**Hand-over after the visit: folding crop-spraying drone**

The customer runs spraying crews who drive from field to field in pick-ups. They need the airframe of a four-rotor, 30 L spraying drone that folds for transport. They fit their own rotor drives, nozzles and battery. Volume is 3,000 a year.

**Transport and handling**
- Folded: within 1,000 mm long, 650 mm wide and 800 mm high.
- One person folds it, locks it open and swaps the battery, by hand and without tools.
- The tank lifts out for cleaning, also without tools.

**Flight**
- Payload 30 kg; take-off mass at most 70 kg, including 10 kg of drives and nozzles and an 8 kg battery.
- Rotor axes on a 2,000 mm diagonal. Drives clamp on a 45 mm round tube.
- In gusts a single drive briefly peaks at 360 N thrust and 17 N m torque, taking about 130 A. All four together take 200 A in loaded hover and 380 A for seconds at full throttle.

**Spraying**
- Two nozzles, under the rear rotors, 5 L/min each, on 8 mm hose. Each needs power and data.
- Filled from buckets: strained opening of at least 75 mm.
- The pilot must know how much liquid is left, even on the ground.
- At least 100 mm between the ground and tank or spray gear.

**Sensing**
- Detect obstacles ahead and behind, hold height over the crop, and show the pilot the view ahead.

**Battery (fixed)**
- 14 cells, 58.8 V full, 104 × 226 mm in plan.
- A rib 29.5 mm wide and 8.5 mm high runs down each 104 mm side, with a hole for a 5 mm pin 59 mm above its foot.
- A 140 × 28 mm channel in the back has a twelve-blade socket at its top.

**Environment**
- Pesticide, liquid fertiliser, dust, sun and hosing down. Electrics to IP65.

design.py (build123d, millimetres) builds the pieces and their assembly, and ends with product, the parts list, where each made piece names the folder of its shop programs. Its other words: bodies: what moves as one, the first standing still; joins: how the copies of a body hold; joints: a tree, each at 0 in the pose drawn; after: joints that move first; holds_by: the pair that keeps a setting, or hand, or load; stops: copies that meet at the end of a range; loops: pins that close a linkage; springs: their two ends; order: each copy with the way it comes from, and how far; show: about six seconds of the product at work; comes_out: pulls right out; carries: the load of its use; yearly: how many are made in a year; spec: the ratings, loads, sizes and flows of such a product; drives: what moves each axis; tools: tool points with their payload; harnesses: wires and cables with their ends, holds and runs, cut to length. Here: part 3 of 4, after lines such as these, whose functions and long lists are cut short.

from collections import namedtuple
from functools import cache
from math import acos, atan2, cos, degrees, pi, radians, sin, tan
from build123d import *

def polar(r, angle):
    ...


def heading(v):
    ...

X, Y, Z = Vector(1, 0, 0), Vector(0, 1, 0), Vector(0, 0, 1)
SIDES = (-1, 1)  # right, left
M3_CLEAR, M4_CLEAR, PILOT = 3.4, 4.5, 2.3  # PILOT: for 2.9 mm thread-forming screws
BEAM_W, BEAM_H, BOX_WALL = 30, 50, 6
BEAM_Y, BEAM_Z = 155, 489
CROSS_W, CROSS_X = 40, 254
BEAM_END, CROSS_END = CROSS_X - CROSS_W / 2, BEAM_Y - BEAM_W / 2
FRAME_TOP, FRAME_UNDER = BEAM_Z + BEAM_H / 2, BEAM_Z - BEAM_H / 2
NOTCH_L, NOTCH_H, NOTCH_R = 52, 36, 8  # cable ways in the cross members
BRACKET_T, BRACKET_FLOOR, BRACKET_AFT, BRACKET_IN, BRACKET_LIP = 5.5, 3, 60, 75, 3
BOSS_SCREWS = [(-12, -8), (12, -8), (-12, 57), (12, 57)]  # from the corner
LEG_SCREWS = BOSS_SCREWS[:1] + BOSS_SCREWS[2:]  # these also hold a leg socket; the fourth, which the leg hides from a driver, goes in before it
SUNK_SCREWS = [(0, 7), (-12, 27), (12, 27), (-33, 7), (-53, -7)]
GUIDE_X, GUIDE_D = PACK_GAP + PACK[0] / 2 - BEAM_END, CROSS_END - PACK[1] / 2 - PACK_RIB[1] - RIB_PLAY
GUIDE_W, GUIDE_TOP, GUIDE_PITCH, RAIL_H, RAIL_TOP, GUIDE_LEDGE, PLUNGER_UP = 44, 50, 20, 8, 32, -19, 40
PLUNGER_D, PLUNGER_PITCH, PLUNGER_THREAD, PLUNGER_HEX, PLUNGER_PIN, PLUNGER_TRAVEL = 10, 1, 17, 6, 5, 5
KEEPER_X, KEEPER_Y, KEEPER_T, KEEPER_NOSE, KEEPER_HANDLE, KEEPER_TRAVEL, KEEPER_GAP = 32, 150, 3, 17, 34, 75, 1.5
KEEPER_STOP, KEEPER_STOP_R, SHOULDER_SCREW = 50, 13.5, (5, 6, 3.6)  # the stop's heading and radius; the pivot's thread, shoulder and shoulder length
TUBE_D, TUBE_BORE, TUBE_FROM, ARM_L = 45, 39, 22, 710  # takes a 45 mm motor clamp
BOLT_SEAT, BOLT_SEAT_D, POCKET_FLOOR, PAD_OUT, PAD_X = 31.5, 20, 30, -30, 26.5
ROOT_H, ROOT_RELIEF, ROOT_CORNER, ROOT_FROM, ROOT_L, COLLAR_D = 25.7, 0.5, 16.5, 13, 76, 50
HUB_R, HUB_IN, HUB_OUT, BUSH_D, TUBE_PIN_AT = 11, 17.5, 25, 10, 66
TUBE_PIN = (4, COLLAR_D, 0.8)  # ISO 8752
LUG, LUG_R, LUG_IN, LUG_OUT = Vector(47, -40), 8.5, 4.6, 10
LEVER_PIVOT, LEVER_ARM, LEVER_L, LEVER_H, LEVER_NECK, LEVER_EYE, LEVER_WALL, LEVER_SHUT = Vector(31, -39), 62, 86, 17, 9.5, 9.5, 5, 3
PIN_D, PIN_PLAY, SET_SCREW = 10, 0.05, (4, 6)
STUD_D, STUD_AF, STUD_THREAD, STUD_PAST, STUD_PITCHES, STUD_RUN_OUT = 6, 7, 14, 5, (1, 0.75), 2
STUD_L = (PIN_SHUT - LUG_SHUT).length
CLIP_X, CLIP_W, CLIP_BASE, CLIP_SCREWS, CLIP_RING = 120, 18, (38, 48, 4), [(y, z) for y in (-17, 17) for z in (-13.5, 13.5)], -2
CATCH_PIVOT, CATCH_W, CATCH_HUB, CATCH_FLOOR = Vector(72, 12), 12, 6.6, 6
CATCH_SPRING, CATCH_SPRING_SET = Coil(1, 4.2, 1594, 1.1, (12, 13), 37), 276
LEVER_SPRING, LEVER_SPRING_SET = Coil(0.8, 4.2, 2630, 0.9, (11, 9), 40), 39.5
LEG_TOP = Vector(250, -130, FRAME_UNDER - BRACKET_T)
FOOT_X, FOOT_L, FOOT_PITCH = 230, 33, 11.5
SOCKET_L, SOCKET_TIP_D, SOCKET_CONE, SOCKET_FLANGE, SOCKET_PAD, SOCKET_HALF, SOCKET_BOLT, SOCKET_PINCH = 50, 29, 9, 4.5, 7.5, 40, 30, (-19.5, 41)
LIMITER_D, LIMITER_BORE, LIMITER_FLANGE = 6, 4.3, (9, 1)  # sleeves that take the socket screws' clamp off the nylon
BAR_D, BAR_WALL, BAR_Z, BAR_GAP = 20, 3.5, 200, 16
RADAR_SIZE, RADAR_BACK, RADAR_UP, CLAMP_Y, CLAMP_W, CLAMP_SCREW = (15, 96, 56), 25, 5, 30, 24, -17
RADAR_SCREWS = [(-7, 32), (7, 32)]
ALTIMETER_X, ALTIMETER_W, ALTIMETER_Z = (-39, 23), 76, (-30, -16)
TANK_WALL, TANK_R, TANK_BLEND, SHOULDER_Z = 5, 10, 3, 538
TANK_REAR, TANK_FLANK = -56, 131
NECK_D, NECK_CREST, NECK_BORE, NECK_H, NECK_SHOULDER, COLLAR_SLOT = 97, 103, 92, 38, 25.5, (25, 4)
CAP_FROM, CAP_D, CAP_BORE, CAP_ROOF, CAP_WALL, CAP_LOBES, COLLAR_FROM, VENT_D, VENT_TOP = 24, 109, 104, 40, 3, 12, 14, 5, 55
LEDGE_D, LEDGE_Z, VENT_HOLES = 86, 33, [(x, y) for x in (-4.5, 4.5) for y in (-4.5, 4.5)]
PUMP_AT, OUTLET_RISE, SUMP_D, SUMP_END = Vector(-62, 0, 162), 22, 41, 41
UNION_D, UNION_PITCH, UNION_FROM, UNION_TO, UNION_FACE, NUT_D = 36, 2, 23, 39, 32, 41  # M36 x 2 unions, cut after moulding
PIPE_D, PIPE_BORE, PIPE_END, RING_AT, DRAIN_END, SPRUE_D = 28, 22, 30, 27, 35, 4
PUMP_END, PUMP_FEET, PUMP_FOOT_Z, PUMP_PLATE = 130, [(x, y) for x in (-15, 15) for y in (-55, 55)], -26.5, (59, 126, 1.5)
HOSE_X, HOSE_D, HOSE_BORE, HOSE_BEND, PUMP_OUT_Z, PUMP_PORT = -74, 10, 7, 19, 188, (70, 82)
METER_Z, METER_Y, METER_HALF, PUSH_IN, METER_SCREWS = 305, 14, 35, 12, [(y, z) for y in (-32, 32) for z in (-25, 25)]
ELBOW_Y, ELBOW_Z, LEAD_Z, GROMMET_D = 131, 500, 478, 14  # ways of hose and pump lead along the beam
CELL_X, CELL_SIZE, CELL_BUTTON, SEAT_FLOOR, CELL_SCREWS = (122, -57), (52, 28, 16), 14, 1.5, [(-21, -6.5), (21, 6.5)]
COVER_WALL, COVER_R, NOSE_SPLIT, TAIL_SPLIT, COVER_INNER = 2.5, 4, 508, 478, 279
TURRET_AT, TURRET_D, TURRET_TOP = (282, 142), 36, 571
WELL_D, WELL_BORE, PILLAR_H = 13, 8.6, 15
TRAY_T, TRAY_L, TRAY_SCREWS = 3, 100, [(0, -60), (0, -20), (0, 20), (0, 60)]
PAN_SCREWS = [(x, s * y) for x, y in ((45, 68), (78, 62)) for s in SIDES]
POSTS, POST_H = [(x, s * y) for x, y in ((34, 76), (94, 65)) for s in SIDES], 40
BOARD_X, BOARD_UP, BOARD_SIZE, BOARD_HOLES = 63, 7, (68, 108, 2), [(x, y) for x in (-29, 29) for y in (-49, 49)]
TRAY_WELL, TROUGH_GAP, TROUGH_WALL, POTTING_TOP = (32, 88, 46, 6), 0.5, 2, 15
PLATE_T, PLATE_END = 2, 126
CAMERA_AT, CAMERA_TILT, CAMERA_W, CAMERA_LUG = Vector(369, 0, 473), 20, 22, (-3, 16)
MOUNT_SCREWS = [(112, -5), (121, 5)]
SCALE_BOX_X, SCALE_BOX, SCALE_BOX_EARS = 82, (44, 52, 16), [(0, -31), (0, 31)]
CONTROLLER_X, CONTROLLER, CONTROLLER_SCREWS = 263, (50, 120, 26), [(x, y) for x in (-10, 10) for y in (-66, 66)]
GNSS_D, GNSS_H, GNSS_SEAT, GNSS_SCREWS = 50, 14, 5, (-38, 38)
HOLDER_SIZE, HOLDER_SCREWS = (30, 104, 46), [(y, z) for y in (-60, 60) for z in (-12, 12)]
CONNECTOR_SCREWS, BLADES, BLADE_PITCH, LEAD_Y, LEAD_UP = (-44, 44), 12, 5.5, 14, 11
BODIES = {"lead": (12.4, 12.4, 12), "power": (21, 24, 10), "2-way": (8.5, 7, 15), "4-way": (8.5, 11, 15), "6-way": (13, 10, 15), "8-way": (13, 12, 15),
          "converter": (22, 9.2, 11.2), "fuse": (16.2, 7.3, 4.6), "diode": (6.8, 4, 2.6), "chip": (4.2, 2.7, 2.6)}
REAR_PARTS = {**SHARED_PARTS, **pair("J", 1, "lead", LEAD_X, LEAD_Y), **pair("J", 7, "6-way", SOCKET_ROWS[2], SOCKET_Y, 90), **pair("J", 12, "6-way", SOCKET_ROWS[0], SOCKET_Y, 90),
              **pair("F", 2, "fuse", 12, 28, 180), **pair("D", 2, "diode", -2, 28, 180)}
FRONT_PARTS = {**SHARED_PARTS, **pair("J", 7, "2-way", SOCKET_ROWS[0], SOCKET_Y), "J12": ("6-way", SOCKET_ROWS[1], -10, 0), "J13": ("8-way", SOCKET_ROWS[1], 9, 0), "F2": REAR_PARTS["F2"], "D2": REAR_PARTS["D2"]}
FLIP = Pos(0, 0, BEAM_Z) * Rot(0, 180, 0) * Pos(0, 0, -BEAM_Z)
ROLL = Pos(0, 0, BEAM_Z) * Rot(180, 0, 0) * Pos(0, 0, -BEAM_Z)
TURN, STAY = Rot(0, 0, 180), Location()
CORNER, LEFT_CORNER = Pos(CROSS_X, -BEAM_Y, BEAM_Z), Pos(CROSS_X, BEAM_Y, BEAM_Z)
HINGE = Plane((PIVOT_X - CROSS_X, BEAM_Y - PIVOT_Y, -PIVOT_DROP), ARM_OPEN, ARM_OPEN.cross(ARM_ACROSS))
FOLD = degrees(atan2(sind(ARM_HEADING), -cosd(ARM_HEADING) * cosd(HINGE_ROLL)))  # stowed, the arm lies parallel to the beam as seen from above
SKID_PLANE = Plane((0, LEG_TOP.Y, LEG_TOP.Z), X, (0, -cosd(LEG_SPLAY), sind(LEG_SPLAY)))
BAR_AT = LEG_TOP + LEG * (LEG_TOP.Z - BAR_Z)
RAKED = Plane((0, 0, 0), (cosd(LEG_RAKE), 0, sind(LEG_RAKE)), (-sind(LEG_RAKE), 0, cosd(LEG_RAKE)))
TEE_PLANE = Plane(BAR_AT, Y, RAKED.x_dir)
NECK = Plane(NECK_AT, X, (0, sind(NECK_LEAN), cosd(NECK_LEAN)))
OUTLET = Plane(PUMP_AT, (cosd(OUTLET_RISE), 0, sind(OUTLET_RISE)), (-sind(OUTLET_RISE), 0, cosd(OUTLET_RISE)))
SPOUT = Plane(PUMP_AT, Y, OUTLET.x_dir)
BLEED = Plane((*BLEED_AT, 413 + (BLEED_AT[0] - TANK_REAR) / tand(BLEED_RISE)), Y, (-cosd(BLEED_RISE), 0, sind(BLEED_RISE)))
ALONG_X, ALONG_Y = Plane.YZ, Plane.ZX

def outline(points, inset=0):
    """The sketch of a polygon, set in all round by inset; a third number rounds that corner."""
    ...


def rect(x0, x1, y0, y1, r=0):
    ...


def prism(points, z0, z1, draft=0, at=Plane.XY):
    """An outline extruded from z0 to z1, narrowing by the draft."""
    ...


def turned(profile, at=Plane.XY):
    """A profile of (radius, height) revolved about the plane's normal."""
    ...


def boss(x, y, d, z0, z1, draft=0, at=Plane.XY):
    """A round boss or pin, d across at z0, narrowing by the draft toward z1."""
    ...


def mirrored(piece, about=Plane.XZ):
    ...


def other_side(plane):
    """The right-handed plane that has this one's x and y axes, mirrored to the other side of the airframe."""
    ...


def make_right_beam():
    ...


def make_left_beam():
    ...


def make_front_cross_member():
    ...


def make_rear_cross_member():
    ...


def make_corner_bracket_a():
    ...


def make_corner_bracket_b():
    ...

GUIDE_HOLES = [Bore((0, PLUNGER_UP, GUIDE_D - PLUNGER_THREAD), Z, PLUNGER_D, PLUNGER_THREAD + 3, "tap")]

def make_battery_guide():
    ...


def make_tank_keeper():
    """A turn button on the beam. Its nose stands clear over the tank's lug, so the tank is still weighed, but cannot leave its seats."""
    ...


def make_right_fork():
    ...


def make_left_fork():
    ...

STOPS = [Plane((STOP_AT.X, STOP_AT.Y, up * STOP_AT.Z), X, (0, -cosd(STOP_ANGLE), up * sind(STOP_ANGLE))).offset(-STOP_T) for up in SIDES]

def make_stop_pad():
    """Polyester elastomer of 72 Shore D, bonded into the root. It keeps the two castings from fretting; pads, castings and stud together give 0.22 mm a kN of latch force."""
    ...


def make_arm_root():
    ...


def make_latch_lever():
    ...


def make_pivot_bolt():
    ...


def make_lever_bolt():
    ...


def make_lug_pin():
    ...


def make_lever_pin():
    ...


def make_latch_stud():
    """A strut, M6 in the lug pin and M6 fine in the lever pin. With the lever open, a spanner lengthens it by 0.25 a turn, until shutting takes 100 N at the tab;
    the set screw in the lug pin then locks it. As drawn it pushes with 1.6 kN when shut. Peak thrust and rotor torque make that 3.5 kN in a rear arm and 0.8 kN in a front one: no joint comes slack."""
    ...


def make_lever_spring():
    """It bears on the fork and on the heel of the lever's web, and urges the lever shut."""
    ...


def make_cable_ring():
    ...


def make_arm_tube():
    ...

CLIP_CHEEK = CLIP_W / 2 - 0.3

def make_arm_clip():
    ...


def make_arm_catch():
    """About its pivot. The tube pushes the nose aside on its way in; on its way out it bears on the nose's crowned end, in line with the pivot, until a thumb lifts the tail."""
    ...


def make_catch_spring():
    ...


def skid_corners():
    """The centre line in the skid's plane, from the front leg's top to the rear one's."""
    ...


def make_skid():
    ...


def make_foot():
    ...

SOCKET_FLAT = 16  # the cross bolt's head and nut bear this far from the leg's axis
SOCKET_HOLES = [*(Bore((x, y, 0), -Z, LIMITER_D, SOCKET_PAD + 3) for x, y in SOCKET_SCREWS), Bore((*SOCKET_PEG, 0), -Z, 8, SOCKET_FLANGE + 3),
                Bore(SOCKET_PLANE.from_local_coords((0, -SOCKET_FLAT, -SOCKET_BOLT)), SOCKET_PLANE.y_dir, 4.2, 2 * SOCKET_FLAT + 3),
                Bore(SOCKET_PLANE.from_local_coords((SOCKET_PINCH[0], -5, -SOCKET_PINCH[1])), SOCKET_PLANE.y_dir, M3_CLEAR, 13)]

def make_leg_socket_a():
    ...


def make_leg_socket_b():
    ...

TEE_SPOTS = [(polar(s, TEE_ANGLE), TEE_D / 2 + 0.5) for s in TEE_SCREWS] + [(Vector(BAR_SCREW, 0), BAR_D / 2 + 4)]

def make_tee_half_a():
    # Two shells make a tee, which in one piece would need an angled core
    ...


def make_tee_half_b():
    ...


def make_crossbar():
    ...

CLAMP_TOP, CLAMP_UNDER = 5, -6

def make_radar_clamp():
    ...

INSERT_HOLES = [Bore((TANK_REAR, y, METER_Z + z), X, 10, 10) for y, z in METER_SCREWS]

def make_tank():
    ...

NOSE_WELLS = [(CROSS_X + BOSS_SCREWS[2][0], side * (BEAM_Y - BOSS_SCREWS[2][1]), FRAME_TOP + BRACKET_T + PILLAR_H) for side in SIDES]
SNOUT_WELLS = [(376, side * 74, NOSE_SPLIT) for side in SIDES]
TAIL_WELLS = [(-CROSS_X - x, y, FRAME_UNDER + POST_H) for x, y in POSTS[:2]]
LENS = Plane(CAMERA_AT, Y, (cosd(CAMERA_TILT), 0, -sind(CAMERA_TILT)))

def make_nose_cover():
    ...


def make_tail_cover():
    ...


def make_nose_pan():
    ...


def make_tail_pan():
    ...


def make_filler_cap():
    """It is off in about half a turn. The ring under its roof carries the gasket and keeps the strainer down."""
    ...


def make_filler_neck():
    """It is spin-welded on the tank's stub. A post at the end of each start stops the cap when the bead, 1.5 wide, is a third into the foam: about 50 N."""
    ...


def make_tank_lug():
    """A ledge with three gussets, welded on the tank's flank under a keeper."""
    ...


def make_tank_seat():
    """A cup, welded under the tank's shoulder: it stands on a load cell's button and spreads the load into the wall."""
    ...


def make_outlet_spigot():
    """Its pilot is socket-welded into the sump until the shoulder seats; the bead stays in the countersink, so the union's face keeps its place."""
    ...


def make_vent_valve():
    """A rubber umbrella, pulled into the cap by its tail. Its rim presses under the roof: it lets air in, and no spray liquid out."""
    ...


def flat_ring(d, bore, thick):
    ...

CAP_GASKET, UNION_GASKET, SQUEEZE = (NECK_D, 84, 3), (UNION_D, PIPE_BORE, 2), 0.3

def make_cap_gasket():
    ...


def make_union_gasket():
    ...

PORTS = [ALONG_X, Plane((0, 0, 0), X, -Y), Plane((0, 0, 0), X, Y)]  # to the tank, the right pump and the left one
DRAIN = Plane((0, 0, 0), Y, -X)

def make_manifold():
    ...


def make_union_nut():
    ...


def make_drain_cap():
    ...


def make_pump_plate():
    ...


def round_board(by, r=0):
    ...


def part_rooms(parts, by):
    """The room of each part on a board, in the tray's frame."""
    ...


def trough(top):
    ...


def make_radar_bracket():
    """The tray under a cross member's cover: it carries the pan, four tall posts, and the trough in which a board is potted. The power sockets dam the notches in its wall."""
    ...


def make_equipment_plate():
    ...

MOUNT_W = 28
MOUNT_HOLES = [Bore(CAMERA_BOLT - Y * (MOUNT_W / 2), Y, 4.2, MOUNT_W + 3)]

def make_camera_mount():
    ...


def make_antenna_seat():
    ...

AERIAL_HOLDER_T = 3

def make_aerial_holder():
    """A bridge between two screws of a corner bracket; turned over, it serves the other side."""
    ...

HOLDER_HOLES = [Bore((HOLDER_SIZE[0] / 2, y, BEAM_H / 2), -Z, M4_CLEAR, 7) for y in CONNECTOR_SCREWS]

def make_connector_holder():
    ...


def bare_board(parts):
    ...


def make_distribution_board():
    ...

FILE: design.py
def make_front_board():
    return bare_board(FRONT_PARTS)


def potting(parts):
    """Poured until only the sealed sockets, the converter's case and the leads' insulation stand out."""
    top = BOARD_UP + BOARD_SIZE[2]
    with BuildPart() as pins:
        add([Pos(0, 0, -BOARD_SIZE[2] - 3) * room for room in part_rooms([p for p in parts.values() if BODIES[p[0]][2] > POTTING_TOP - top], 0)])
        split(bisect_by=Plane.XY.offset(top), keep=Keep.BOTTOM)
    with BuildPart() as part:
        add(trough(POTTING_TOP))
        add([prism(round_board(0), BOARD_UP, top), pins.part, *part_rooms(parts.values(), 0.4), *(boss(BOARD_X + x, y, 5.6, top, top + 2.5) for x, y in BOARD_HOLES)], mode=Mode.SUBTRACT)
    return part.part


def make_rear_potting():
    return potting(REAR_PARTS)


def make_front_potting():
    return potting(FRONT_PARTS)


# ---------------------------------------------------------------- Standard parts

HEADS = {("ISO7380", 3): (5.7, 1.65), ("ISO7380", 4): (7.6, 2.2), ("ISO4762", 4): (7, 4), ("TAPPING", 2.9): (5.5, 2.4)}
NUTS = {3: (5.5, 2.4, 4), 4: (7, 3.2, 5), 6: (10, 5.2, 7), 8: (13, 6.8, 9.2)}


def make_screw(standard, d, length):
    wide, high = HEADS[standard, d]
    tip = (0.3, 0.8 * d) if standard == "TAPPING" else (0.39 * d, 0.11 * d)
    rim, crown = {"ISO7380": (0.2, 0.25), "TAPPING": (0.55, 0.33), "ISO4762": (0.9, 0.45)}[standard]
    with BuildPart() as part:
        add(turned([(0, -length), (tip[0], -length), (d / 2, tip[1] - length), (d / 2, 0), (wide / 2, 0), (wide / 2, rim * high), (crown * wide, high), (0, high)]))
        with BuildSketch(Plane.XY.offset(high)):
            RegularPolygon(0.33 * d, 6, major_radius=False)
        extrude(amount=-0.6 * high, mode=Mode.SUBTRACT)
    return part.part


def make_lock_nut(d):
    flats, body, high = NUTS[d]
    with BuildPart() as part:
        with BuildSketch():
            RegularPolygon(flats / 2, 6, major_radius=False)
        extrude(amount=body)
        add(boss(0, 0, 0.94 * flats, body, high, 18))
        add(boss(0, 0, d, 0, high), mode=Mode.SUBTRACT)
    return part.part


def make_bush():
    with BuildPart() as part:
        add(turned([(4, -6.5), (4.8, -6.5), (BUSH_D / 2, -5.9), (BUSH_D / 2, 0), (7.5, 0), (7.5, 1), (4, 1, 0.9)]))
    return part.part


def make_limiter():
    r, (wide, thick) = LIMITER_D / 2 + 0.03, LIMITER_FLANGE
    with BuildPart() as part:
        add(turned([(LIMITER_BORE / 2, -SOCKET_PAD), (r - 0.3, -SOCKET_PAD), (r, 0.8 - SOCKET_PAD), (r, 0), (wide / 2, 0), (wide / 2, thick), (LIMITER_BORE / 2, thick)]))
    return part.part


def make_set_screw(d, length):
    with BuildPart() as part:
        add(turned([(0, -length), (0.39 * d, -length), (d / 2, 0.12 * d - length), (d / 2, 0), (0, 0)]))
        with BuildSketch():
            RegularPolygon(d / 4, 6, major_radius=False)
        extrude(amount=-0.58 * d, mode=Mode.SUBTRACT)
    return part.part


def make_shoulder_screw(d, shoulder, length):
    """The shoulder seats at z = 0."""
    with BuildPart() as part:
        add(turned([(0, -BOX_WALL), (d / 2 - 0.5, -BOX_WALL), (d / 2, 0.5 - BOX_WALL), (d / 2, 0), (shoulder / 2, 0), (shoulder / 2, length), (shoulder, length), (shoulder, length + 2, 0.8), (0, length + 2)]))
        with BuildSketch(Plane.XY.offset(length + 2)):
            RegularPolygon(1.5, 6, major_radius=False)
        extrude(amount=-2, mode=Mode.SUBTRACT)
    return part.part


def make_plunger_body():
    """The hexagon seats at z = 0; thread and pin point to -z."""
    with BuildPart() as part:
        with BuildSketch():
            RegularPolygon(6.5, 6, major_radius=False)
        extrude(amount=PLUNGER_HEX)
        add(boss(0, 0, PLUNGER_D, 0, -PLUNGER_THREAD))
        chamfer(part.edges().group_by(Axis.Z)[0], 0.6 * PLUNGER_PITCH)
        add(boss(0, 0, PLUNGER_PIN + 0.06, PLUNGER_HEX, -PLUNGER_THREAD), mode=Mode.SUBTRACT)
    return part.part


def make_plunger_pin():
    r, tip, knob = PLUNGER_PIN / 2, -PLUNGER_THREAD - PLUNGER_TRAVEL, PLUNGER_HEX + 0.3
    with BuildPart() as part:
        add(turned([(0, tip), (r - 0.4, tip), (r, tip + 0.4), (r, knob), (6.5, knob), (6.5, knob + 8, 6), (11.5, knob + 13, 2.5), (6, knob + 20, 8), (0, knob + 20)]))
    return part.part


def make_spring_pin(d, length, wall):
    r = d / 2
    with BuildPart() as part:
        add(turned([(r - wall, -length), (r - wall / 2, -length), (r, wall - length), (r, -wall), (r - wall / 2, 0), (r - wall, 0)]))
        add(prism(rect(-0.06 * d, 0.06 * d, -d, 0), 0, -length), mode=Mode.SUBTRACT)
    return part.part


def make_cover_pillar():
    with BuildPart() as part:
        with BuildSketch():
            RegularPolygon(3.5, 6, major_radius=False)
        extrude(amount=PILLAR_H)
        add(boss(0, 0, 4, 0, -10))
        add(boss(0, 0, 4, PILLAR_H, PILLAR_H - 8), mode=Mode.SUBTRACT)
    return part.part


def make_snap_ring():
    with BuildPart() as part:
        with BuildSketch(Plane.XZ):
            with Locations((PIPE_D / 2, 0)):
                Circle(1)
        revolve(axis=Axis.Z, revolution_arc=348)
    return part.part


def make_tank_insert():
    with BuildPart() as part:
        add(turned([(2, 1), (8, 1), (8, 0), (5, 0), (5, -10.5), (4, -11.5), (0, -11.5), (0, -9.5), (2, -9.5)]))
    return part.part


def make_grommet():
    r = GROMMET_D / 2
    with BuildPart() as part:
        add(turned([(r - 2, -1.5), (r + 1.5, -1.5, 1), (r + 1.5, 0), (r, 0), (r, BOX_WALL), (r + 0.9, BOX_WALL), (r, BOX_WALL + 1.5), (r - 2, BOX_WALL + 1.5)]))
    return part.part


def make_edge_trim():
    """A rubber channel round a cable notch. z runs through the wall, y inward from the cross member's end."""
    notch = lambda by: [(-NOTCH_H / 2 - by, 0), (NOTCH_H / 2 + by, 0), (NOTCH_H / 2 + by, NOTCH_L + by, NOTCH_R + by), (-NOTCH_H / 2 - by, NOTCH_L + by, NOTCH_R + by)]
    with BuildPart() as part:
        add([prism(notch(0.9), -1, 0.2), prism(notch(0), 0, BOX_WALL), prism(notch(1.8), BOX_WALL - 0.2, BOX_WALL + 1)])
        add(prism(notch(-1), -1, BOX_WALL + 1), mode=Mode.SUBTRACT)
    return part.part


# ---------------------------------------------------------------- Bought units

PUMP_OUT = Vector(HOSE_X, 0, PUMP_OUT_Z) - PUMP_AT
PUMP_PLUG = Vector(PUMP_OUT.X, PUMP_END - 2, PUMP_OUT.Z + 1)
VOLUTE = (47, 61)


def round_socket(mouth, out, d):
    """A sealed M8 or M12 socket: its threaded collar round a plain insert."""
    return turned([(0, -d - 2), (d / 2 + 1, -d - 2), (d / 2 + 1, -0.75 * d), (d / 2, -0.75 * d), (d / 2, 0), (d / 2 - 1, 0), (d / 2 - 1, -0.5), (0, -0.5)], Plane(Vector(mouth), z_dir=out))


def lid_marks(long, wide, r, seam, top, at=Plane.XY, inset=4):
    """To cut from a unit's case: the seam round its lid, and the heads of four sunk screws."""
    edge = rect(-long / 2, long / 2, -wide / 2, wide / 2, r)
    with BuildPart() as part:
        with BuildSketch(Plane.XY.offset(seam)):
            add(outline(edge, -1))
            add(outline(edge, 0.4), mode=Mode.SUBTRACT)
        extrude(amount=0.5)
        with BuildSketch(Plane.XY.offset(top)):
            with GridLocations(long - 2 * inset, wide - 2 * inset, 2, 2):
                Circle(2.4)
                Circle(1.9, mode=Mode.SUBTRACT)
                RegularPolygon(0.9, 6)
        extrude(amount=-1.2)
    return at.location * part.part

@cache
def make_left_pump():
    """Its axis is y, measured from the manifold's middle."""
    fins = [p for k in range(9) for p in ((17.5, 68 + 4.5 * k), (20, 69 + 4.5 * k), (20, 70.2 + 4.5 * k), (17.5, 71.2 + 4.5 * k))]
    outlet = Plane(PUMP_OUT, Z, Y)
    with BuildPart() as part:
        add(turned([(0, UNION_FACE), (UNION_D / 2, UNION_FACE), (UNION_D / 2, 42), (23, 42), (23, 48), (21, 48), (21, 66), *fins, (17.5, 109), (24, 109), (24, 119, 1.5), (19, 119), (18.5, PUMP_END, 3), (0, PUMP_END)], ALONG_Y))
        add(boss(0, 0, 13, VOLUTE[0] - 2, PUMP_PORT[1], at=outlet))
        add(boss(0, 0, HOSE_D - 0.4, *PUMP_PORT, at=outlet), mode=Mode.SUBTRACT)
        add([boss(x, y, 6, -10, PUMP_FOOT_Z, at=Plane((0, 0, 0), OUTLET.x_dir, OUTLET.z_dir)) for x, y in PUMP_FEET if y > 0])
        add([boss(PUMP_PLUG.Z, PUMP_PLUG.X, 14.4, 109.5, PUMP_PLUG.Y - 10, at=ALONG_Y), round_socket(PUMP_PLUG, Y, 12)])
        add(turned([(0, UNION_FACE), (PIPE_BORE / 2, UNION_FACE), (PIPE_BORE / 2, VOLUTE[0]), (18, VOLUTE[0]), (18, VOLUTE[1]), (2.53, VOLUTE[1]), (2.53, 75), (9.5, 75), (9.5, 101), (2.53, 101), (2.53, 112), (0, 112)], ALONG_Y), mode=Mode.SUBTRACT)
        add([boss(0, 0, 5.5, VOLUTE[0] + 3, PUMP_PORT[1], at=outlet), boss(0, 0, 6, 10, PUMP_OUT.length + 2, at=Plane(Y * 54, Y, PUMP_OUT))], mode=Mode.SUBTRACT)
        add([boss(x, y, 3, PUMP_FOOT_Z, PUMP_FOOT_Z + 8, at=Plane((0, 0, 0), OUTLET.x_dir, OUTLET.z_dir)) for x, y in PUMP_FEET if y > 0], mode=Mode.SUBTRACT)
    return part.part


def make_right_pump():
    return mirrored(make_left_pump())


def make_pump_rotor():
    """Impeller, shaft and magnet."""
    with BuildPart() as part:
        add(turned([(0, 50), (3, 50), (4, 58), (16, 58), (16, 60.5), (2.5, 60.5), (2.5, 75.1), (9, 75.1), (9, 100.9), (2.5, 100.9), (2.5, 111.5), (0, 111.5)]))
        add([Rot(0, 0, 60 * k) * prism([(5, 0), (15, 4), (14.5, 5.2), (4.5, 1.2)], 48.5, 58) for k in range(6)])
    return part.part


def make_pump_hose():
    """Formed hose from the left pump's outlet up to the flow meter, in the plane x = 0."""
    turn, top, bend = PUMP_PORT[1] + 2, PUMP_OUT_Z + 2 * HOSE_BEND, METER_Y + HOSE_BEND
    with BuildPart() as part:
        with BuildLine(Plane.YZ):
            Line((PUMP_PORT[0], PUMP_OUT_Z), (turn, PUMP_OUT_Z))
            JernArc((turn, PUMP_OUT_Z), (1, 0), HOSE_BEND, 180)
            Line((turn, top), (bend, top))
            JernArc((bend, top), (-1, 0), HOSE_BEND, -90)
            Line((METER_Y, top + HOSE_BEND), (METER_Y, METER_Z - METER_HALF + PUSH_IN))
        with BuildSketch(Plane((0, PUMP_PORT[0], PUMP_OUT_Z), X, Y)):
            Circle(HOSE_D / 2)
            Circle(HOSE_BORE / 2, mode=Mode.SUBTRACT)
        sweep()
    return part.part


METER_BACK = TANK_REAR - 1 - HOSE_X
METER_PLUG, METER_AIR = Vector(2, 44, 0), Vector(0, 0, 31)


def make_flow_meter():
    """Twin impeller meter, about the middle of its two pipes. Each chamber vents through a check valve into the air port between them."""
    with BuildPart() as part:
        add([prism(rect(-38, 38, -30, 30, 5), METER_BACK, METER_BACK - 2.5, at=ALONG_X), prism(rect(-26, 26, -21, 21, 3), METER_BACK - 2, -3, at=ALONG_X)])
        pipe = [(7, METER_HALF, 1), (7, METER_HALF - 7, 1), (5.8, METER_HALF - 7)]
        for s in SIDES:
            add(Pos(0, s * METER_Y) * turned([(0, pipe[0][1]), *pipe, *((r, -z, *k) for r, z, *k in pipe[::-1]), (0, -pipe[0][1])]))
            add(Pos(0, s * 20) * turned([(0, 10), (15.5, 10), (15.5, -6), (17.5, -6), (17.5, -13, 1), (13, -13), (13, -12), (4, -12), (4, -14), (0, -14)], ALONG_X))
            add([Pos(0, s * 20) * Rot(60 * k, 0, 0) * prism(rect(3, 14, -0.8, 0.8), -11, -13.5, at=ALONG_X) for k in range(6)])
            add([Pos(0, s * 20) * Rot(30 * k + 15, 0, 0) * prism(rect(17, 18.7, -1, 1), -6, -12, at=ALONG_X) for k in range(12)])
            add([boss(0, s * METER_Y, 5.5, -50, 50), boss(0, s * METER_Y, HOSE_D - 0.4, -METER_HALF, PUSH_IN - METER_HALF)], mode=Mode.SUBTRACT)
        add([round_socket(METER_PLUG, Y, 8), boss(0, 0, 9, 14, METER_AIR.Z)])
        add([boss(0, 0, 2.5, 17, METER_AIR.Z), boss(18.5, 0, 2, -METER_Y, METER_Y, at=ALONG_Y)], mode=Mode.SUBTRACT)
        add([boss(y, z, M4_CLEAR, METER_BACK, METER_BACK - 3, at=ALONG_X) for y, z in METER_SCREWS], mode=Mode.SUBTRACT)
    return part.part


BLEED_PORT = Vector(14, 5, 11)


def make_bleed_cock():
    """Opened, it lets the air that is trapped in pumps and meter rise into the tank, so that the pumps prime. It has no way to the outside."""
    port = Plane(BLEED_PORT, z_dir=X)
    with BuildPart() as part:
        add(turned([(0, -TANK_WALL - 2), (4.02, -TANK_WALL - 2), (4.02, 0), (7, 0), (7, 7), (0, 7)]))
        add([prism(rect(-4, 4, 1, 9, 2), 6, 16), boss(0, 5, 9, 15, 26), boss(0, 0, 7.8, 0, -BLEED_PORT.X, at=port)])
        add([boss(0, 0, 2.5, 0, -BLEED_PORT.X - 1, at=port), boss(0, 0, 5.5, -TANK_WALL - 2, 5), boss(0, 3.6, 3, 2, BLEED_PORT.Z + 1)], mode=Mode.SUBTRACT)
    return part.part


ELBOW_IN, ELBOW_OUT, ELBOW_REACH, BARB_L = 24, 16, 16.5, 10


def barb(hose, bore, at):
    """It ends at z = 0, inside the band of its clamp; the end of the hose lies between the two."""
    r, band = bore / 2, hose / 2
    teeth = [p for z in (0, -3, -6) for p in ((r - 0.2, z), (r + 0.4, z - 3))]
    return turned([(0, 0), *teeth, (r, -9), (r, -BARB_L), (band, -BARB_L), (band, -2), (band + 0.6, -2), (band + 0.6, -BARB_L - 1), (0, -BARB_L - 1)], at)


def make_hose_elbow():
    """Barbed bulkhead elbow: 10 mm hose at +z, 8 mm hose at +x. The wall lies below z = 0."""
    with BuildPart() as part:
        add([boss(0, 0, 12, ELBOW_OUT - BARB_L - 0.5, -ELBOW_IN - 6.5), boss(0, -ELBOW_IN, 9, 0, ELBOW_REACH - BARB_L - 0.5, at=ALONG_X), boss(0, 0, 15, -BOX_WALL, -BOX_WALL - 3)])
        add([barb(HOSE_D, HOSE_BORE, Plane.XY.offset(ELBOW_OUT)), barb(8, 6, Plane((ELBOW_REACH, 0, -ELBOW_IN), z_dir=X))])
        add([boss(0, 0, 5.5, ELBOW_OUT, -ELBOW_IN - 3), boss(0, -ELBOW_IN, 4.6, 0, ELBOW_REACH, at=ALONG_X)], mode=Mode.SUBTRACT)
    return part.part


def make_elbow_nut():
    with BuildPart() as part:
        with BuildSketch():
            RegularPolygon(7, 6, major_radius=False)
        extrude(amount=2)
        add(turned([(6.2, 0), (8.12, 0), (8.12, 1.27), (6.86, 2), (6.2, 2), (6, 1.8), (6, 0.2)]), mode=Mode.INTERSECT)
    return part.part


def make_strainer():
    r, rim = LEDGE_D / 2 - 0.5, NECK_BORE / 2 - 0.5
    with BuildPart() as part:
        add(turned([(rim, 0), (rim, 1.3), (r - 1.2, 1.3), (r - 1.2, -4), (r - 9, -58.8), (0, -58.8), (0, -60), (r - 8, -60), (r, -4), (r, 0)]))
        add([Rot(0, 0, 15 * k) * prism(rect(25, r, -0.8, 0.8), -12, -54) for k in range(24)], mode=Mode.SUBTRACT)
    return part.part


CELL_LEAD = Vector(CELL_SIZE[0] / 2 + 4, 0, 4)


def make_load_cell():
    (long, wide, high), top = CELL_SIZE, SHOULDER_Z - SEAT_FLOOR - FRAME_TOP
    with BuildPart() as part:
        add([prism(rect(-long / 2, long / 2, -wide / 2, wide / 2, 4), 0, 3), prism(rect(3 - long / 2, long / 2 - 4, -wide / 2, wide / 2, 4), 3, high, 3)])
        add(turned([(0, high), (CELL_BUTTON / 2, high), (CELL_BUTTON / 2, top, 0.5), (0, top)]))
        add(boss(0, CELL_LEAD.Z, 5, 15, CELL_LEAD.X, at=ALONG_X))
        for x, y in CELL_SCREWS:
            add([boss(x, y, M4_CLEAR, 0, 3), boss(x, y, 8.4, 3, high)], mode=Mode.SUBTRACT)
    return part.part


SCALE_PORTS = [(Vector(x, s * (SCALE_BOX[1] / 2 + 7), 8), Y * s) for s in SIDES for x in (-13, 13)] + [(Vector(SCALE_BOX[0] / 2 + 7, 0, 8), X)]
CONTROLLER_PORTS = [(Vector(CONTROLLER[0] / 2 + 7, y, 17), X) for y in (-22, 0, 22)]
CONTROLLER_GLANDS = [Vector(CONTROLLER[0] / 2 + 5, s * 44, 15) for s in SIDES]
AERIAL_PORT = Vector(17, CONTROLLER[1] / 2 + 10, 15.5)


def make_scale_box():
    long, wide, high = SCALE_BOX
    with BuildPart() as part:
        add(prism(rect(-long / 2, long / 2, -wide / 2, wide / 2, 3), 0, high))
        add(lid_marks(long, wide, 3, high - 2.5, high), mode=Mode.SUBTRACT)
        add([prism(rect(-5, 5, -wide / 2 - 10, wide / 2 + 10, 4), 0, 2), *(round_socket(*mouth, 8) for mouth in SCALE_PORTS)])
        add([boss(*at, M3_CLEAR, 0, 2) for at in SCALE_BOX_EARS], mode=Mode.SUBTRACT)
    return part.part


def make_flight_controller():
    long, wide, high = CONTROLLER
    shift = CROSS_X - CONTROLLER_X
    with BuildPart() as part:
        add(prism(rect(-long / 2, long / 2, -wide / 2, wide / 2, 4), 0, high))
        fins = [prism(rect(x - 1, x + 1, s * (wide / 2 - 15), s * wide), high - 1.5, high) for x in range(-16, 17, 4) for s in SIDES]
        add([lid_marks(long, wide, 4, high - 3, high), *fins], mode=Mode.SUBTRACT)
        add([prism(rect(shift - 15, shift + 15, -wide / 2 - 11, wide / 2 + 11, 4), 0, 3), *(round_socket(*mouth, 8) for mouth in CONTROLLER_PORTS)])
        add([*(boss(AERIAL_PORT.Z, AERIAL_PORT.X, 6.3, 0, s * AERIAL_PORT.Y, at=ALONG_Y) for s in SIDES), *(boss(at.Y, at.Z, 10, long / 2, at.X, 10, ALONG_X) for at in CONTROLLER_GLANDS)])
        add([*(boss(x + shift, y, M4_CLEAR, 0, 3) for x, y in CONTROLLER_SCREWS), *(boss(0, y, 3, high, high - 7) for y in GNSS_SCREWS)], mode=Mode.SUBTRACT)
    return part.part


def make_gnss_antenna():
    with BuildPart() as part:
        add([turned([(0, 0), (GNSS_D / 2, 0), (GNSS_D / 2, GNSS_H - 3, 4), (17, GNSS_H - 1), (16, GNSS_H), (0, GNSS_H)]), boss(0, 4, 6, 0, GNSS_D / 2 + 4, at=ALONG_X)])
    return part.part


def make_aerial():
    with BuildPart() as part:
        add(turned([(2, 0), (10, 0), (10, 10), (9, 12), (8.5, 42, 3), (0, 42), (0, 7), (2, 7)]))
    return part.part


def make_camera():
    """It looks along z, and hangs by the lug at +y."""
    half = CAMERA_W / 2
    with BuildPart() as part:
        add([prism(rect(-half, half, -half, half, 2), -2, 9), boss(0, 0, 7, 9, 21), turned([(0, 20), (4.5, 20), (4.5, 25, 0.6), (0, 25)])])
        add(prism(rect(half - 1, CAMERA_LUG[1] + 4.5, CAMERA_LUG[0] - 4.5, CAMERA_LUG[0] + 4.5, 2), -half - 0.1, half + 0.1, at=ALONG_X))
        add(boss(*CAMERA_LUG[::-1], 4.2, -half - 1, half + 1, at=ALONG_X), mode=Mode.SUBTRACT)
    return part.part


RADAR_TAPS = [(s * CLAMP_Y + y, z) for s in SIDES for y, z in RADAR_SCREWS]
RADAR_LEAD = Vector(RADAR_BACK - 10, 0, 21)


def make_radar():
    thick, wide, high = RADAR_SIZE
    with BuildPart() as part:
        add(prism(rect(-wide / 2, wide / 2, RADAR_UP, RADAR_UP + high, 8), RADAR_BACK, RADAR_BACK + thick, at=ALONG_X))
        chamfer(part.faces().filter_by(Axis.X).edges(), 3)
        add(lid_marks(wide, high, 8, thick / 2, thick, Plane((RADAR_BACK, 0, RADAR_UP + high / 2), Y, X), inset=8), mode=Mode.SUBTRACT)
        add(prism(rect(-6, 6, RADAR_LEAD.Z - 4, RADAR_LEAD.Z + 4, 1), RADAR_BACK, RADAR_LEAD.X, at=ALONG_X))
        add([boss(y, z, 3, RADAR_BACK, RADAR_BACK + 8, at=ALONG_X) for y, z in RADAR_TAPS], mode=Mode.SUBTRACT)
    return part.part


def make_altimeter():
    with BuildPart() as part:
        add(prism(rect(*ALTIMETER_X, -ALTIMETER_W / 2, ALTIMETER_W / 2, 5), *ALTIMETER_Z))
        for s in SIDES:
            add(boss(CLAMP_SCREW, s * CLAMP_Y, 8, ALTIMETER_Z[1], CLAMP_UNDER))
            add(boss(CLAMP_SCREW, s * CLAMP_Y, 4, CLAMP_UNDER, CLAMP_UNDER - 11), mode=Mode.SUBTRACT)
    return part.part


CONNECTOR_BACK = -16


def make_battery_connector():
    """On the holder's shelf, reaching back over the cross member. Two pins lead the pack's socket onto the blades; a gasketed lid covers the terminals of the leads."""
    deep = HOLDER_SIZE[0]
    with BuildPart() as part:
        add([prism(rect(2, deep - 2, -50, 50, 4), 0, 3), prism(rect(3, deep - 3, -38, 38, 2), 0, 7), prism(rect(CONNECTOR_BACK, 2.5, -28, 28, 2), 0, 18)])
        add([prism(rect(-6.5, 1.5, -26, 26, 1), 18, 19), *(boss(-2.5, s * 22, 4.5, 19, 20.2, 20) for s in SIDES)])
        add([Pos(deep / 2, s * 35) * turned([(0, 7), (2, 7), (2, 18), (0.6, 21), (0, 21)]) for s in SIDES])
        with Locations((deep / 2, 0, 12)):
            with GridLocations(1, BLADE_PITCH, 1, BLADES):
                Box(12, 1.5, 10)
        add([boss(deep / 2, y, M4_CLEAR, 0, 3) for y in CONNECTOR_SCREWS], mode=Mode.SUBTRACT)
    return part.part


# ---------------------------------------------------------------- Places of the copies


def seat(at, along):
    """The place of a screw whose head bears at a point and whose shank points along a direction."""
    return Plane(Vector(at), z_dir=-Vector(along)).location


def spot(place, *at):
    return (place * Pos(Vector(*at))).position


def way(place, direction):
    return spot(place, direction) - place.position


def upright(place):
    """The same place, turned over if its z points down."""
    return place if way(place, Z).Z > 0 else place * Rot(180, 0, 0)


def linkage(fold):
    """The lug pin, the lever pin and the lever's heading, with the arm folded by an angle."""
    lug = LUG.rotate(Axis.Z, fold)
    span = (lug - LEVER_PIVOT).length
    lever = heading(lug - LEVER_PIVOT) - degrees(acos((LEVER_ARM**2 + span**2 - STUD_L**2) / (2 * LEVER_ARM * span)))
    return lug, LEVER_PIVOT + polar(LEVER_ARM, lever), lever


OVER = Rot(180, 0, 0)
ARMS = ["front right", "rear right", "front left", "rear left"]
ENDS = (STAY, TURN)  # nose, tail
HINGES = [turn * plane.location for plane in (Plane(CORNER * HINGE.location), other_side(Plane(CORNER * HINGE.location))) for turn in (STAY, FLIP)]
ROOTS = [hinge * Rot(0, 0, FOLD) for hinge in HINGES]
LUG_PIN, LEVER_PIN, LEVER_STOWED = linkage(FOLD)
STUDS = [hinge * Pos(LUG_PIN) * Rot(0, 0, heading(LEVER_PIN - LUG_PIN)) for hinge in HINGES]
LEVER_SPRINGS = [hinge * Pos(LEVER_PIVOT - Z * 3.4) * Rot(0, 0, LEVER_SPRING_SET) for hinge in HINGES]
BRACKETS = [turn * CORNER for turn in (STAY, FLIP, ROLL, TURN)]
CORNERS = [(end, side) for side in SIDES for end in (1, -1)]
CLIPS = [Plane((end * CLIP_X, side * (BEAM_Y + BEAM_W / 2), BEAM_Z), Y * side, X * (-end * side)).location for end, side in CORNERS]
CATCH_SPRINGS = [clip * Pos(CATCH_PIVOT + Z * 0.7) * Rot(0, 0, CATCH_SPRING_SET) for clip in CLIPS]
GUIDES = [Plane((GUIDE_X, side * CROSS_END, BEAM_Z), X * side, Y * -side).location for side in SIDES]
PLUNGERS = [guide * seat(GUIDE_HOLES[0].at, Z) for guide in GUIDES]
KEEPERS = [Plane((KEEPER_X, side * KEEPER_Y, FRAME_TOP + KEEPER_T / 2), Y * side, Z * -side).location for side in SIDES]
CELLS = [Pos(x, side * BEAM_Y, FRAME_TOP) for side in SIDES for x in CELL_X]
TEES = [turn * plane.location for plane in (TEE_PLANE, other_side(TEE_PLANE)) for turn in ENDS]
BARS = [turn * Pos(BAR_AT.X, 0, BAR_Z) for turn in ENDS]
TRAYS = [turn * Pos(CROSS_X, 0, FRAME_UNDER) for turn in ENDS]
BOARDS = [tray * Pos(BOARD_X, 0, BOARD_UP) for tray in TRAYS]
SCALE = TRAYS[0] * Pos(SCALE_BOX_X, 0, POST_H + PLATE_T)
BRAIN = Pos(CONTROLLER_X, 0, FRAME_TOP)
GNSS = BRAIN * Pos(0, 0, CONTROLLER[2] + GNSS_SEAT)
AERIALS = [Pos(TURRET_AT[0] + 2, side * TURRET_AT[1], FRAME_TOP + BRACKET_T + AERIAL_HOLDER_T) for side in SIDES]
HOLDER = Pos(-BEAM_END, 0, BEAM_Z)
METER = Pos(HOSE_X, 0, METER_Z)
ELBOWS = [Plane((-BEAM_END, side * ELBOW_Y, ELBOW_Z), Y * side, X).location for side in SIDES]
UNIONS = [OUTLET.location * port.location for port in PORTS]


def bracket_screws(pattern, up, above, corners=CORNERS):
    return [seat((end * (CROSS_X + x), side * (BEAM_Y - y), BEAM_Z + up * (BEAM_H / 2 + above)), Z * -up) for end, side in corners for x, y in pattern]


def on_legs(hole, through=0, nut=False):
    """A screw or nut at a hole of the front right leg socket, and its like at the other corners."""
    at, along = LEG_TOP + hole.at + hole.along * through, hole.along * (-1 if nut else 1)
    return [seat((end * at.X, -side * at.Y, at.Z), (end * along.X, -side * along.Y, along.Z)) for end, side in CORNERS]


if __name__ == "__main__":
    bracket_a, bracket_b, right_fork, left_fork = make_corner_bracket_a(), make_corner_bracket_b(), make_right_fork(), make_left_fork()
    root, tube, cable_ring, bush, tube_pin = make_arm_root(), make_arm_tube(), make_cable_ring(), make_bush(), make_spring_pin(*TUBE_PIN)
    lever, stud, lug_pin, lever_pin, lever_spring = make_latch_lever(), make_latch_stud(), make_lug_pin(), make_lever_pin(), make_lever_spring()
    clip, catch, catch_spring, guide, cell = make_arm_clip(), make_arm_catch(), make_catch_spring(), make_battery_guide(), make_load_cell()
    socket_a, socket_b, skid, foot, tee_a, tee_b, crossbar = make_leg_socket_a(), make_leg_socket_b(), make_skid(), make_foot(), make_tee_half_a(), make_tee_half_b(), make_crossbar()
    radar_clamp, radar, tray, aerial, aerial_holder = make_radar_clamp(), make_radar(), make_radar_bracket(), make_aerial(), make_aerial_holder()
    union_nut, union_gasket, snap_ring, rotor, hose, insert = make_union_nut(), make_union_gasket(), make_snap_ring(), make_pump_rotor(), make_pump_hose(), make_tank_insert()
    elbow, elbow_nut, grommet, pillar, washer = make_hose_elbow(), make_elbow_nut(), make_grommet(), make_cover_pillar(), flat_ring(16, 8.4, 1.6)
    set_screw, limiter, lever_washer, trim, tank_seat = make_set_screw(*SET_SCREW), make_limiter(), flat_ring(12, 6.4, 1.6), make_edge_trim(), make_tank_seat()
    keeper, keeper_screw, keeper_stop, wave_washer, tank_lug = make_tank_keeper(), make_shoulder_screw(*SHOULDER_SCREW), make_screw("ISO4762", 4, 6), flat_ring(12, 6.4, 0.5), make_tank_lug()
    plunger_body, plunger_pin, stop_pad = make_plunger_body(), make_plunger_pin(), make_stop_pad()
    m3, m4 = ({n: make_screw("ISO7380", d, n) for n in lengths} for d, lengths in ((3, (8, 10, 16, 25)), (4, (8, 10, 12, 14, 20, 35, 40))))
    nut = {d: make_lock_nut(d) for d in NUTS}
    tapping, cap_screw, pivot_bolt, lever_bolt = make_screw("TAPPING", 2.9, 9.5), make_screw("ISO4762", 4, 20), make_pivot_bolt(), make_lever_bolt()
    assembly = Compound(children=[
        Pos(0, -BEAM_Y, BEAM_Z) * make_right_beam(),  # Right beam-1
        Pos(0, BEAM_Y, BEAM_Z) * make_left_beam(),  # Left beam-1
        Pos(CROSS_X, 0, BEAM_Z) * make_front_cross_member(),  # Front cross member-1
        TURN * Pos(CROSS_X, 0, BEAM_Z) * make_rear_cross_member(),  # Rear cross member-1
        *[place * bracket_a for place in BRACKETS],  # Corner bracket A
        *[place * bracket_b for place in BRACKETS],  # Corner bracket B
        *[turn * CORNER * right_fork for turn in (STAY, FLIP)],  # Right fork
        *[turn * LEFT_CORNER * left_fork for turn in (STAY, FLIP)],  # Left fork
        *[place * m4[8] for up in (1, -1) for place in bracket_screws(SUNK_SCREWS, up, BRACKET_FLOOR)],  # Bracket screw
        *[place * m4[12] for place in bracket_screws(BOSS_SCREWS, 1, BRACKET_T, CORNERS[1::2]) + bracket_screws(BOSS_SCREWS[:1], 1, BRACKET_T, CORNERS[::2]) + bracket_screws(BOSS_SCREWS[1:2], -1, BRACKET_T)],  # Corner screw
        *[place * root for place in ROOTS],  # Arm root
        *[place * plane.location * stop_pad for place in ROOTS for plane in STOPS],  # Stop pad
        *[place * tube for place in ROOTS],  # Arm tube
        *[place * ALONG_X.location * cable_ring for place in ROOTS],  # Cable ring
        *[place * Pos(TUBE_PIN_AT, 0, COLLAR_D / 2) * tube_pin for place in ROOTS],  # Tube pin
        *[place * turn * Pos(0, 0, HUB_OUT) * bush for place in ROOTS for turn in (STAY, OVER)],  # Pivot bush
        *[upright(place) * Pos(0, 0, BOLT_SEAT) * pivot_bolt for place in HINGES],  # Pivot bolt
        *[upright(place) * OVER * Pos(0, 0, BOLT_SEAT) * washer for place in HINGES],  # Pivot washer
        *[upright(place) * OVER * Pos(0, 0, BOLT_SEAT + 1.6) * nut[8] for place in HINGES],  # Pivot nut
        *[place * Pos(LEVER_PIVOT) * Rot(0, 0, LEVER_STOWED) * lever for place in HINGES],  # Latch lever
        *[upright(place * Pos(LEVER_PIVOT)) * Pos(0, 0, LEVER_H + 0.1) * lever_bolt for place in HINGES],  # Lever bolt
        *[upright(place * Pos(LEVER_PIVOT)) * OVER * Pos(0, 0, LEVER_H + 0.1) * lever_washer for place in HINGES],  # Lever washer
        *[upright(place * Pos(LEVER_PIVOT)) * OVER * Pos(0, 0, LEVER_H + 1.7) * nut[6] for place in HINGES],  # Lever nut
        *[place * lever_spring for place in LEVER_SPRINGS],  # Lever spring
        *[place * Pos(STUD_L / 2, 0) * ALONG_X.location * stud for place in STUDS],  # Latch stud
        *[upright(place) * lug_pin for place in STUDS],  # Lug pin
        *[upright(place) * Pos(0, 0, STUD_D / 2 + SET_SCREW[1]) * set_screw for place in STUDS],  # Set screw
        *[place * Pos(STUD_L, 0) * lever_pin for place in STUDS],  # Lever pin
        *[place * clip for place in CLIPS],  # Arm clip
        *[place * seat((CLIP_BASE[2], y, z), -X) * m4[10] for place in CLIPS for y, z in CLIP_SCREWS],  # Clip screw
        *[place * Pos(CATCH_PIVOT) * catch for place in CLIPS],  # Arm catch
        *[place * catch_spring for place in CATCH_SPRINGS],  # Catch spring
        *[place * Pos(CATCH_PIVOT + Z * CLIP_CHEEK) * m3[25] for place in CLIPS],  # Catch screw
        *[place * Pos(CATCH_PIVOT - Z * CLIP_CHEEK) * OVER * nut[3] for place in CLIPS],  # Catch nut
        *[place * guide for place in GUIDES],  # Battery guide
        *[place * Pos(s * GUIDE_PITCH / 2, 0, 4) * m4[10] for place in GUIDES for s in SIDES],  # Guide screw
        *[place * plunger_body for place in PLUNGERS],  # Plunger body
        *[place * plunger_pin for place in PLUNGERS],  # Plunger pin
        *[place * cell for place in CELLS],  # Load cell
        *[place * Pos(x, y, 3) * m4[8] for place in CELLS for x, y in CELL_SCREWS],  # Cell screw
        *[place * keeper for place in KEEPERS],  # Tank keeper
        *[upright(place) * Pos(0, 0, KEEPER_T / 2) * wave_washer for place in KEEPERS],  # Wave washer
        *[upright(place) * Pos(0, 0, -KEEPER_T / 2) * keeper_screw for place in KEEPERS],  # Keeper screw
        *[upright(place * Pos(polar(KEEPER_STOP_R, KEEPER_STOP))) * Pos(0, 0, -KEEPER_T / 2) * keeper_stop for place in KEEPERS],  # Keeper stop
        *[turn * Pos(LEG_TOP) * socket_a for turn in ENDS],  # Leg socket A
        *[turn * Pos(LEG_TOP.X, -LEG_TOP.Y, LEG_TOP.Z) * socket_b for turn in ENDS],  # Leg socket B
        *[place * limiter for place in bracket_screws(LEG_SCREWS, -1, BRACKET_T + SOCKET_PAD)],  # Compression limiter
        *[place * cap_screw for place in bracket_screws(LEG_SCREWS, -1, BRACKET_T + SOCKET_PAD + LIMITER_FLANGE[1])],  # Socket screw
        *[place * m4[40] for place in on_legs(SOCKET_HOLES[4])],  # Leg bolt
        *[place * nut[4] for place in on_legs(SOCKET_HOLES[4], 2 * SOCKET_FLAT, True)],  # Leg nut
        *[place * m3[16] for place in on_legs(SOCKET_HOLES[5])],  # Pinch screw
        *[place * nut[3] for place in on_legs(SOCKET_HOLES[5], 10, True)],  # Pinch nut
        *[turn * SKID_PLANE.location * skid for turn in ENDS],  # Skid
        *[turn * SKID_PLANE.location * Pos(s * FOOT_X, skid_corners()[2].Y) * ALONG_X.location * foot for turn in ENDS for s in SIDES],  # Foot
        *[place * tee_a for place in TEES],  # Tee half A
        *[place * tee_b for place in TEES],  # Tee half B
        *[place * seat(at + Z * (s * high), Z * -s) * m3[8] for place in TEES for s in SIDES for at, high in TEE_SPOTS],  # Tee screw
        *[place * RAKED.location * crossbar for place in BARS],  # Crossbar
        *[place * Pos(0, s * CLAMP_Y) * radar_clamp for place in BARS for s in SIDES],  # Radar clamp
        *[place * Pos(CLAMP_SCREW, s * CLAMP_Y, CLAMP_TOP) * m4[20] for place in BARS for s in SIDES],  # Clamp screw
        *[BARS[1] * Pos(CLAMP_SCREW, s * CLAMP_Y, CLAMP_UNDER) * OVER * Rot(0, 0, 30) * nut[4] for s in SIDES],  # Clamp nut
        *[place * RAKED.location * radar for place in BARS],  # Obstacle radar
        *[place * RAKED.location * seat((RADAR_BACK - 4, y, z), X) * m3[10] for place in BARS for y, z in RADAR_TAPS],  # Radar screw
        BARS[0] * make_altimeter(),  # Height radar-1
        *[place * tray for place in TRAYS],  # Radar bracket
        *[place * seat((x, y, -TRAY_T), Z) * m4[10] for place in TRAYS for x, y in TRAY_SCREWS],  # Tray screw
        Pos() * make_nose_pan(),  # Nose pan-1
        Pos() * make_tail_pan(),  # Tail pan-1
        *[place * Pos(x, y) * tapping for place in TRAYS for x, y in PAN_SCREWS],  # Pan screw
        BOARDS[0] * make_front_board(),  # Front board-1
        BOARDS[1] * make_distribution_board(),  # Distribution board-1
        TRAYS[0] * make_front_potting(),  # Front potting-1
        TRAYS[1] * make_rear_potting(),  # Rear potting-1
        *[place * Pos(x, y, BOARD_SIZE[2]) * tapping for place in BOARDS for x, y in BOARD_HOLES],  # Board screw
        TRAYS[0] * Pos(0, 0, POST_H) * make_equipment_plate(),  # Equipment plate-1
        *[TRAYS[0] * Pos(x, y, POST_H + PLATE_T) * tapping for x, y in MOUNT_SCREWS + POSTS],  # Plate screw
        TRAYS[0] * make_camera_mount(),  # Camera mount-1
        LENS.location * make_camera(),  # Camera-1
        TRAYS[0] * seat(MOUNT_HOLES[0].at, Y) * m4[35],  # Camera bolt-1
        TRAYS[0] * seat(MOUNT_HOLES[0].at + Y * MOUNT_W, -Y) * nut[4],  # Camera nut-1
        SCALE * make_scale_box(),  # Weighing box-1
        *[SCALE * Pos(x, y, 2) * m3[10] for x, y in SCALE_BOX_EARS],  # Box screw
        *[SCALE * Pos(x, y, -PLATE_T) * OVER * nut[3] for x, y in SCALE_BOX_EARS],  # Box nut
        BRAIN * make_flight_controller(),  # Flight controller-1
        *[Pos(CROSS_X + x, y, FRAME_TOP + 3) * m4[8] for x, y in CONTROLLER_SCREWS],  # Controller screw
        GNSS * Pos(0, 0, -GNSS_SEAT) * make_antenna_seat(),  # Antenna seat-1
        *[GNSS * Pos(0, y) * m3[10] for y in GNSS_SCREWS],  # Seat screw
        GNSS * make_gnss_antenna(),  # Satellite antenna-1

        *[Pos(TURRET_AT[0], side * TURRET_AT[1], FRAME_TOP + BRACKET_T + AERIAL_HOLDER_T / 2) * turn * aerial_holder for side, turn in zip(SIDES, (STAY, OVER))],  # Aerial holder
        *[place * m4[14] for place in bracket_screws(BOSS_SCREWS[1::2], 1, BRACKET_T + AERIAL_HOLDER_T, CORNERS[::2])],  # Holder screw
        *[place * aerial for place in AERIALS],  # Aerial
        *[place * Pos(0, 0, -AERIAL_HOLDER_T) * OVER * m4[8] for place in AERIALS],  # Aerial screw
        HOLDER * make_connector_holder(),  # Connector holder-1
        *[HOLDER * seat((3, y, z), -X) * m4[8] for y, z in HOLDER_SCREWS],  # Shelf screw
        HOLDER * Pos(0, 0, BEAM_H / 2) * make_battery_connector(),  # Battery connector-1
        *[HOLDER * Pos(h.at) * Pos(0, 0, 3) * m4[14] for h in HOLDER_HOLES],  # Connector screw
        *[HOLDER * Pos(h.at) * Pos(0, 0, -3.8) * OVER * nut[4] for h in HOLDER_HOLES],  # Connector nut
        *[place * elbow for place in ELBOWS],  # Hose elbow
        *[place * Rot(0, 0, 30) * elbow_nut for place in ELBOWS],  # Elbow nut
        *[seat((-BEAM_END, side * ELBOW_Y, LEAD_Z), X) * grommet for side in SIDES],  # Grommet
        *[Plane((end * (CROSS_X + CROSS_W / 2 - BOX_WALL), side * CROSS_END, BEAM_Z), Z * (end * side), X * end).location * trim for end, side in CORNERS],  # Edge trim
        *[Pos(x, y, z - PILLAR_H) * pillar for x, y, z in NOSE_WELLS],  # Cover pillar
        Pos() * make_nose_cover(),  # Nose cover-1
        Pos() * make_tail_cover(),  # Tail cover-1
        *[Pos(x, y, z + COVER_WALL) * m4[8] for x, y, z in NOSE_WELLS],  # Nose screw
        *[Pos(x, y, z + COVER_WALL) * tapping for x, y, z in SNOUT_WELLS + TAIL_WELLS],  # Cover screw
        Pos() * make_tank(),  # Tank-1
        *[place * Pos(0, 0, SHOULDER_Z - FRAME_TOP) * tank_seat for place in CELLS],  # Tank seat
        *[Plane((KEEPER_X, side * TANK_FLANK, FRAME_TOP - KEEPER_GAP), X * -side, Y * side).location * tank_lug for side in SIDES],  # Tank lug
        NECK.location * make_filler_neck(),  # Filler neck-1
        SPOUT.location * Pos(0, 0, UNION_FACE) * make_outlet_spigot(),  # Outlet spigot-1
        NECK.location * Pos(0, 0, LEDGE_Z) * make_strainer(),  # Strainer-1
        NECK.location * Pos(0, 0, CAP_ROOF - CAP_GASKET[2]) * make_cap_gasket(),  # Cap gasket-1
        NECK.location * make_filler_cap(),  # Filler cap-1
        NECK.location * make_vent_valve(),  # Vent valve-1
        BLEED.location * make_bleed_cock(),  # Bleed cock-1
        OUTLET.location * make_manifold(),  # Manifold-1
        *[place * union_nut for place in UNIONS],  # Union nut
        *[place * Pos(0, 0, RING_AT) * snap_ring for place in UNIONS],  # Snap ring
        *[place * union_gasket for place in [union * Pos(0, 0, PIPE_END) for union in UNIONS] + [OUTLET.location * DRAIN.location * Pos(0, 0, DRAIN_END - SQUEEZE)]],  # Union gasket
        OUTLET.location * DRAIN.location * make_drain_cap(),  # Drain cap-1
        Pos(PUMP_AT) * make_right_pump(),  # Right pump-1
        Pos(PUMP_AT) * make_left_pump(),  # Left pump-1
        *[place * rotor for place in UNIONS[1:]],  # Pump rotor
        OUTLET.location * Pos(0, 0, PUMP_FOOT_Z - PUMP_PLATE[2]) * make_pump_plate(),  # Pump plate-1
        *[OUTLET.location * seat((x, y, PUMP_FOOT_Z - PUMP_PLATE[2]), Z) * m3[8] for x, y in PUMP_FEET],  # Pump screw
        *[Pos(HOSE_X, 0) * turn * hose for turn in (TURN, STAY)],  # Pump hose
        METER * make_flow_meter(),  # Flow meter-1
        *[seat(h.at, h.along) * insert for h in INSERT_HOLES],  # Tank insert
        *[seat(h.at, h.along) * Pos(0, 0, 3.5) * m4[12] for h in INSERT_HOLES],  # Meter screw
    ])


# ---------------------------------------------------------------- Wiring and hoses

BUS = [("GND", "black"), ("CANH", "yellow"), ("CANL", "green")]
BRIDGE = [("E+", "red"), ("E-", "black"), ("S+", "green"), ("S-", "white")]
NAMES = {-1: "Right", 1: "Left"}
ARM_AMPS, PACK_AMPS, PLUG_AMPS = 49, 203, 70  # loaded hover on an empty pack; the power plugs' rating
LEAD_END, SERVICE_TAIL = ARM_L - 2, 50  # leads and hoses wait in the tube's mouth, with slack coiled behind them that is drawn out to join the rotor drive


def socket(end, ref, amps=3, mm2=0.34, **more):
    """On the front (end 1) or rear board. A JST JWPF contact takes 3 A and AWG22."""
    return {"board": "Front board-1" if end > 0 else "Distribution board-1", "ref": f"J{ref}", "keyed": "labels", "amps": amps, "mm2": mm2, **more}


def one_of(first, end, side):
    """The number of that one of a pair on a board which lies on this side."""
    return first + (side * end > 0)


def power_socket(end, side, first):
    return socket(end, one_of(first, end, side), out=Y * side, amps=PLUG_AMPS, mm2=10)


def lead(copy, place, at, out, by="lead", **more):
    return {"on": copy, "by": by, "at": spot(place, at), "out": way(place, out), **more}


def port(copy, place, mouth, after, **more):
    return lead(copy, place, *mouth, "M8 4", keyed="labels", after=after, **more)


def cable(section, d, start, finish, cores, amps, kind="cable", first=(1, 1)):
    """The first two cores carry the amps."""
    rows = [[net, str(first[0] + k), str(first[1] + k), colour, amps if k < 2 else 0.01] for k, (net, colour) in enumerate(cores)]
    return {"kind": f"{len(cores)}x{section} {kind}, twisted pairs", "d": d, "from": start, "to": finish, "cores": rows}


def single(name, after, a, b, run, section, d, cores, amps, holds=None, kind="black cable"):
    return {"name": name, "after": after, "ends": {"a": a, "b": b}, "holds": holds or {}, "runs": [["a", *run, "b"]], "cables": [cable(section, d, "a", "b", cores, amps, kind)]}


def bus(supply):
    return [(supply, "red"), *BUS]


def throttles(*arms):
    return [core for k in arms for core in ((f"PWM{k}", "white"), ("GND", "black"))]
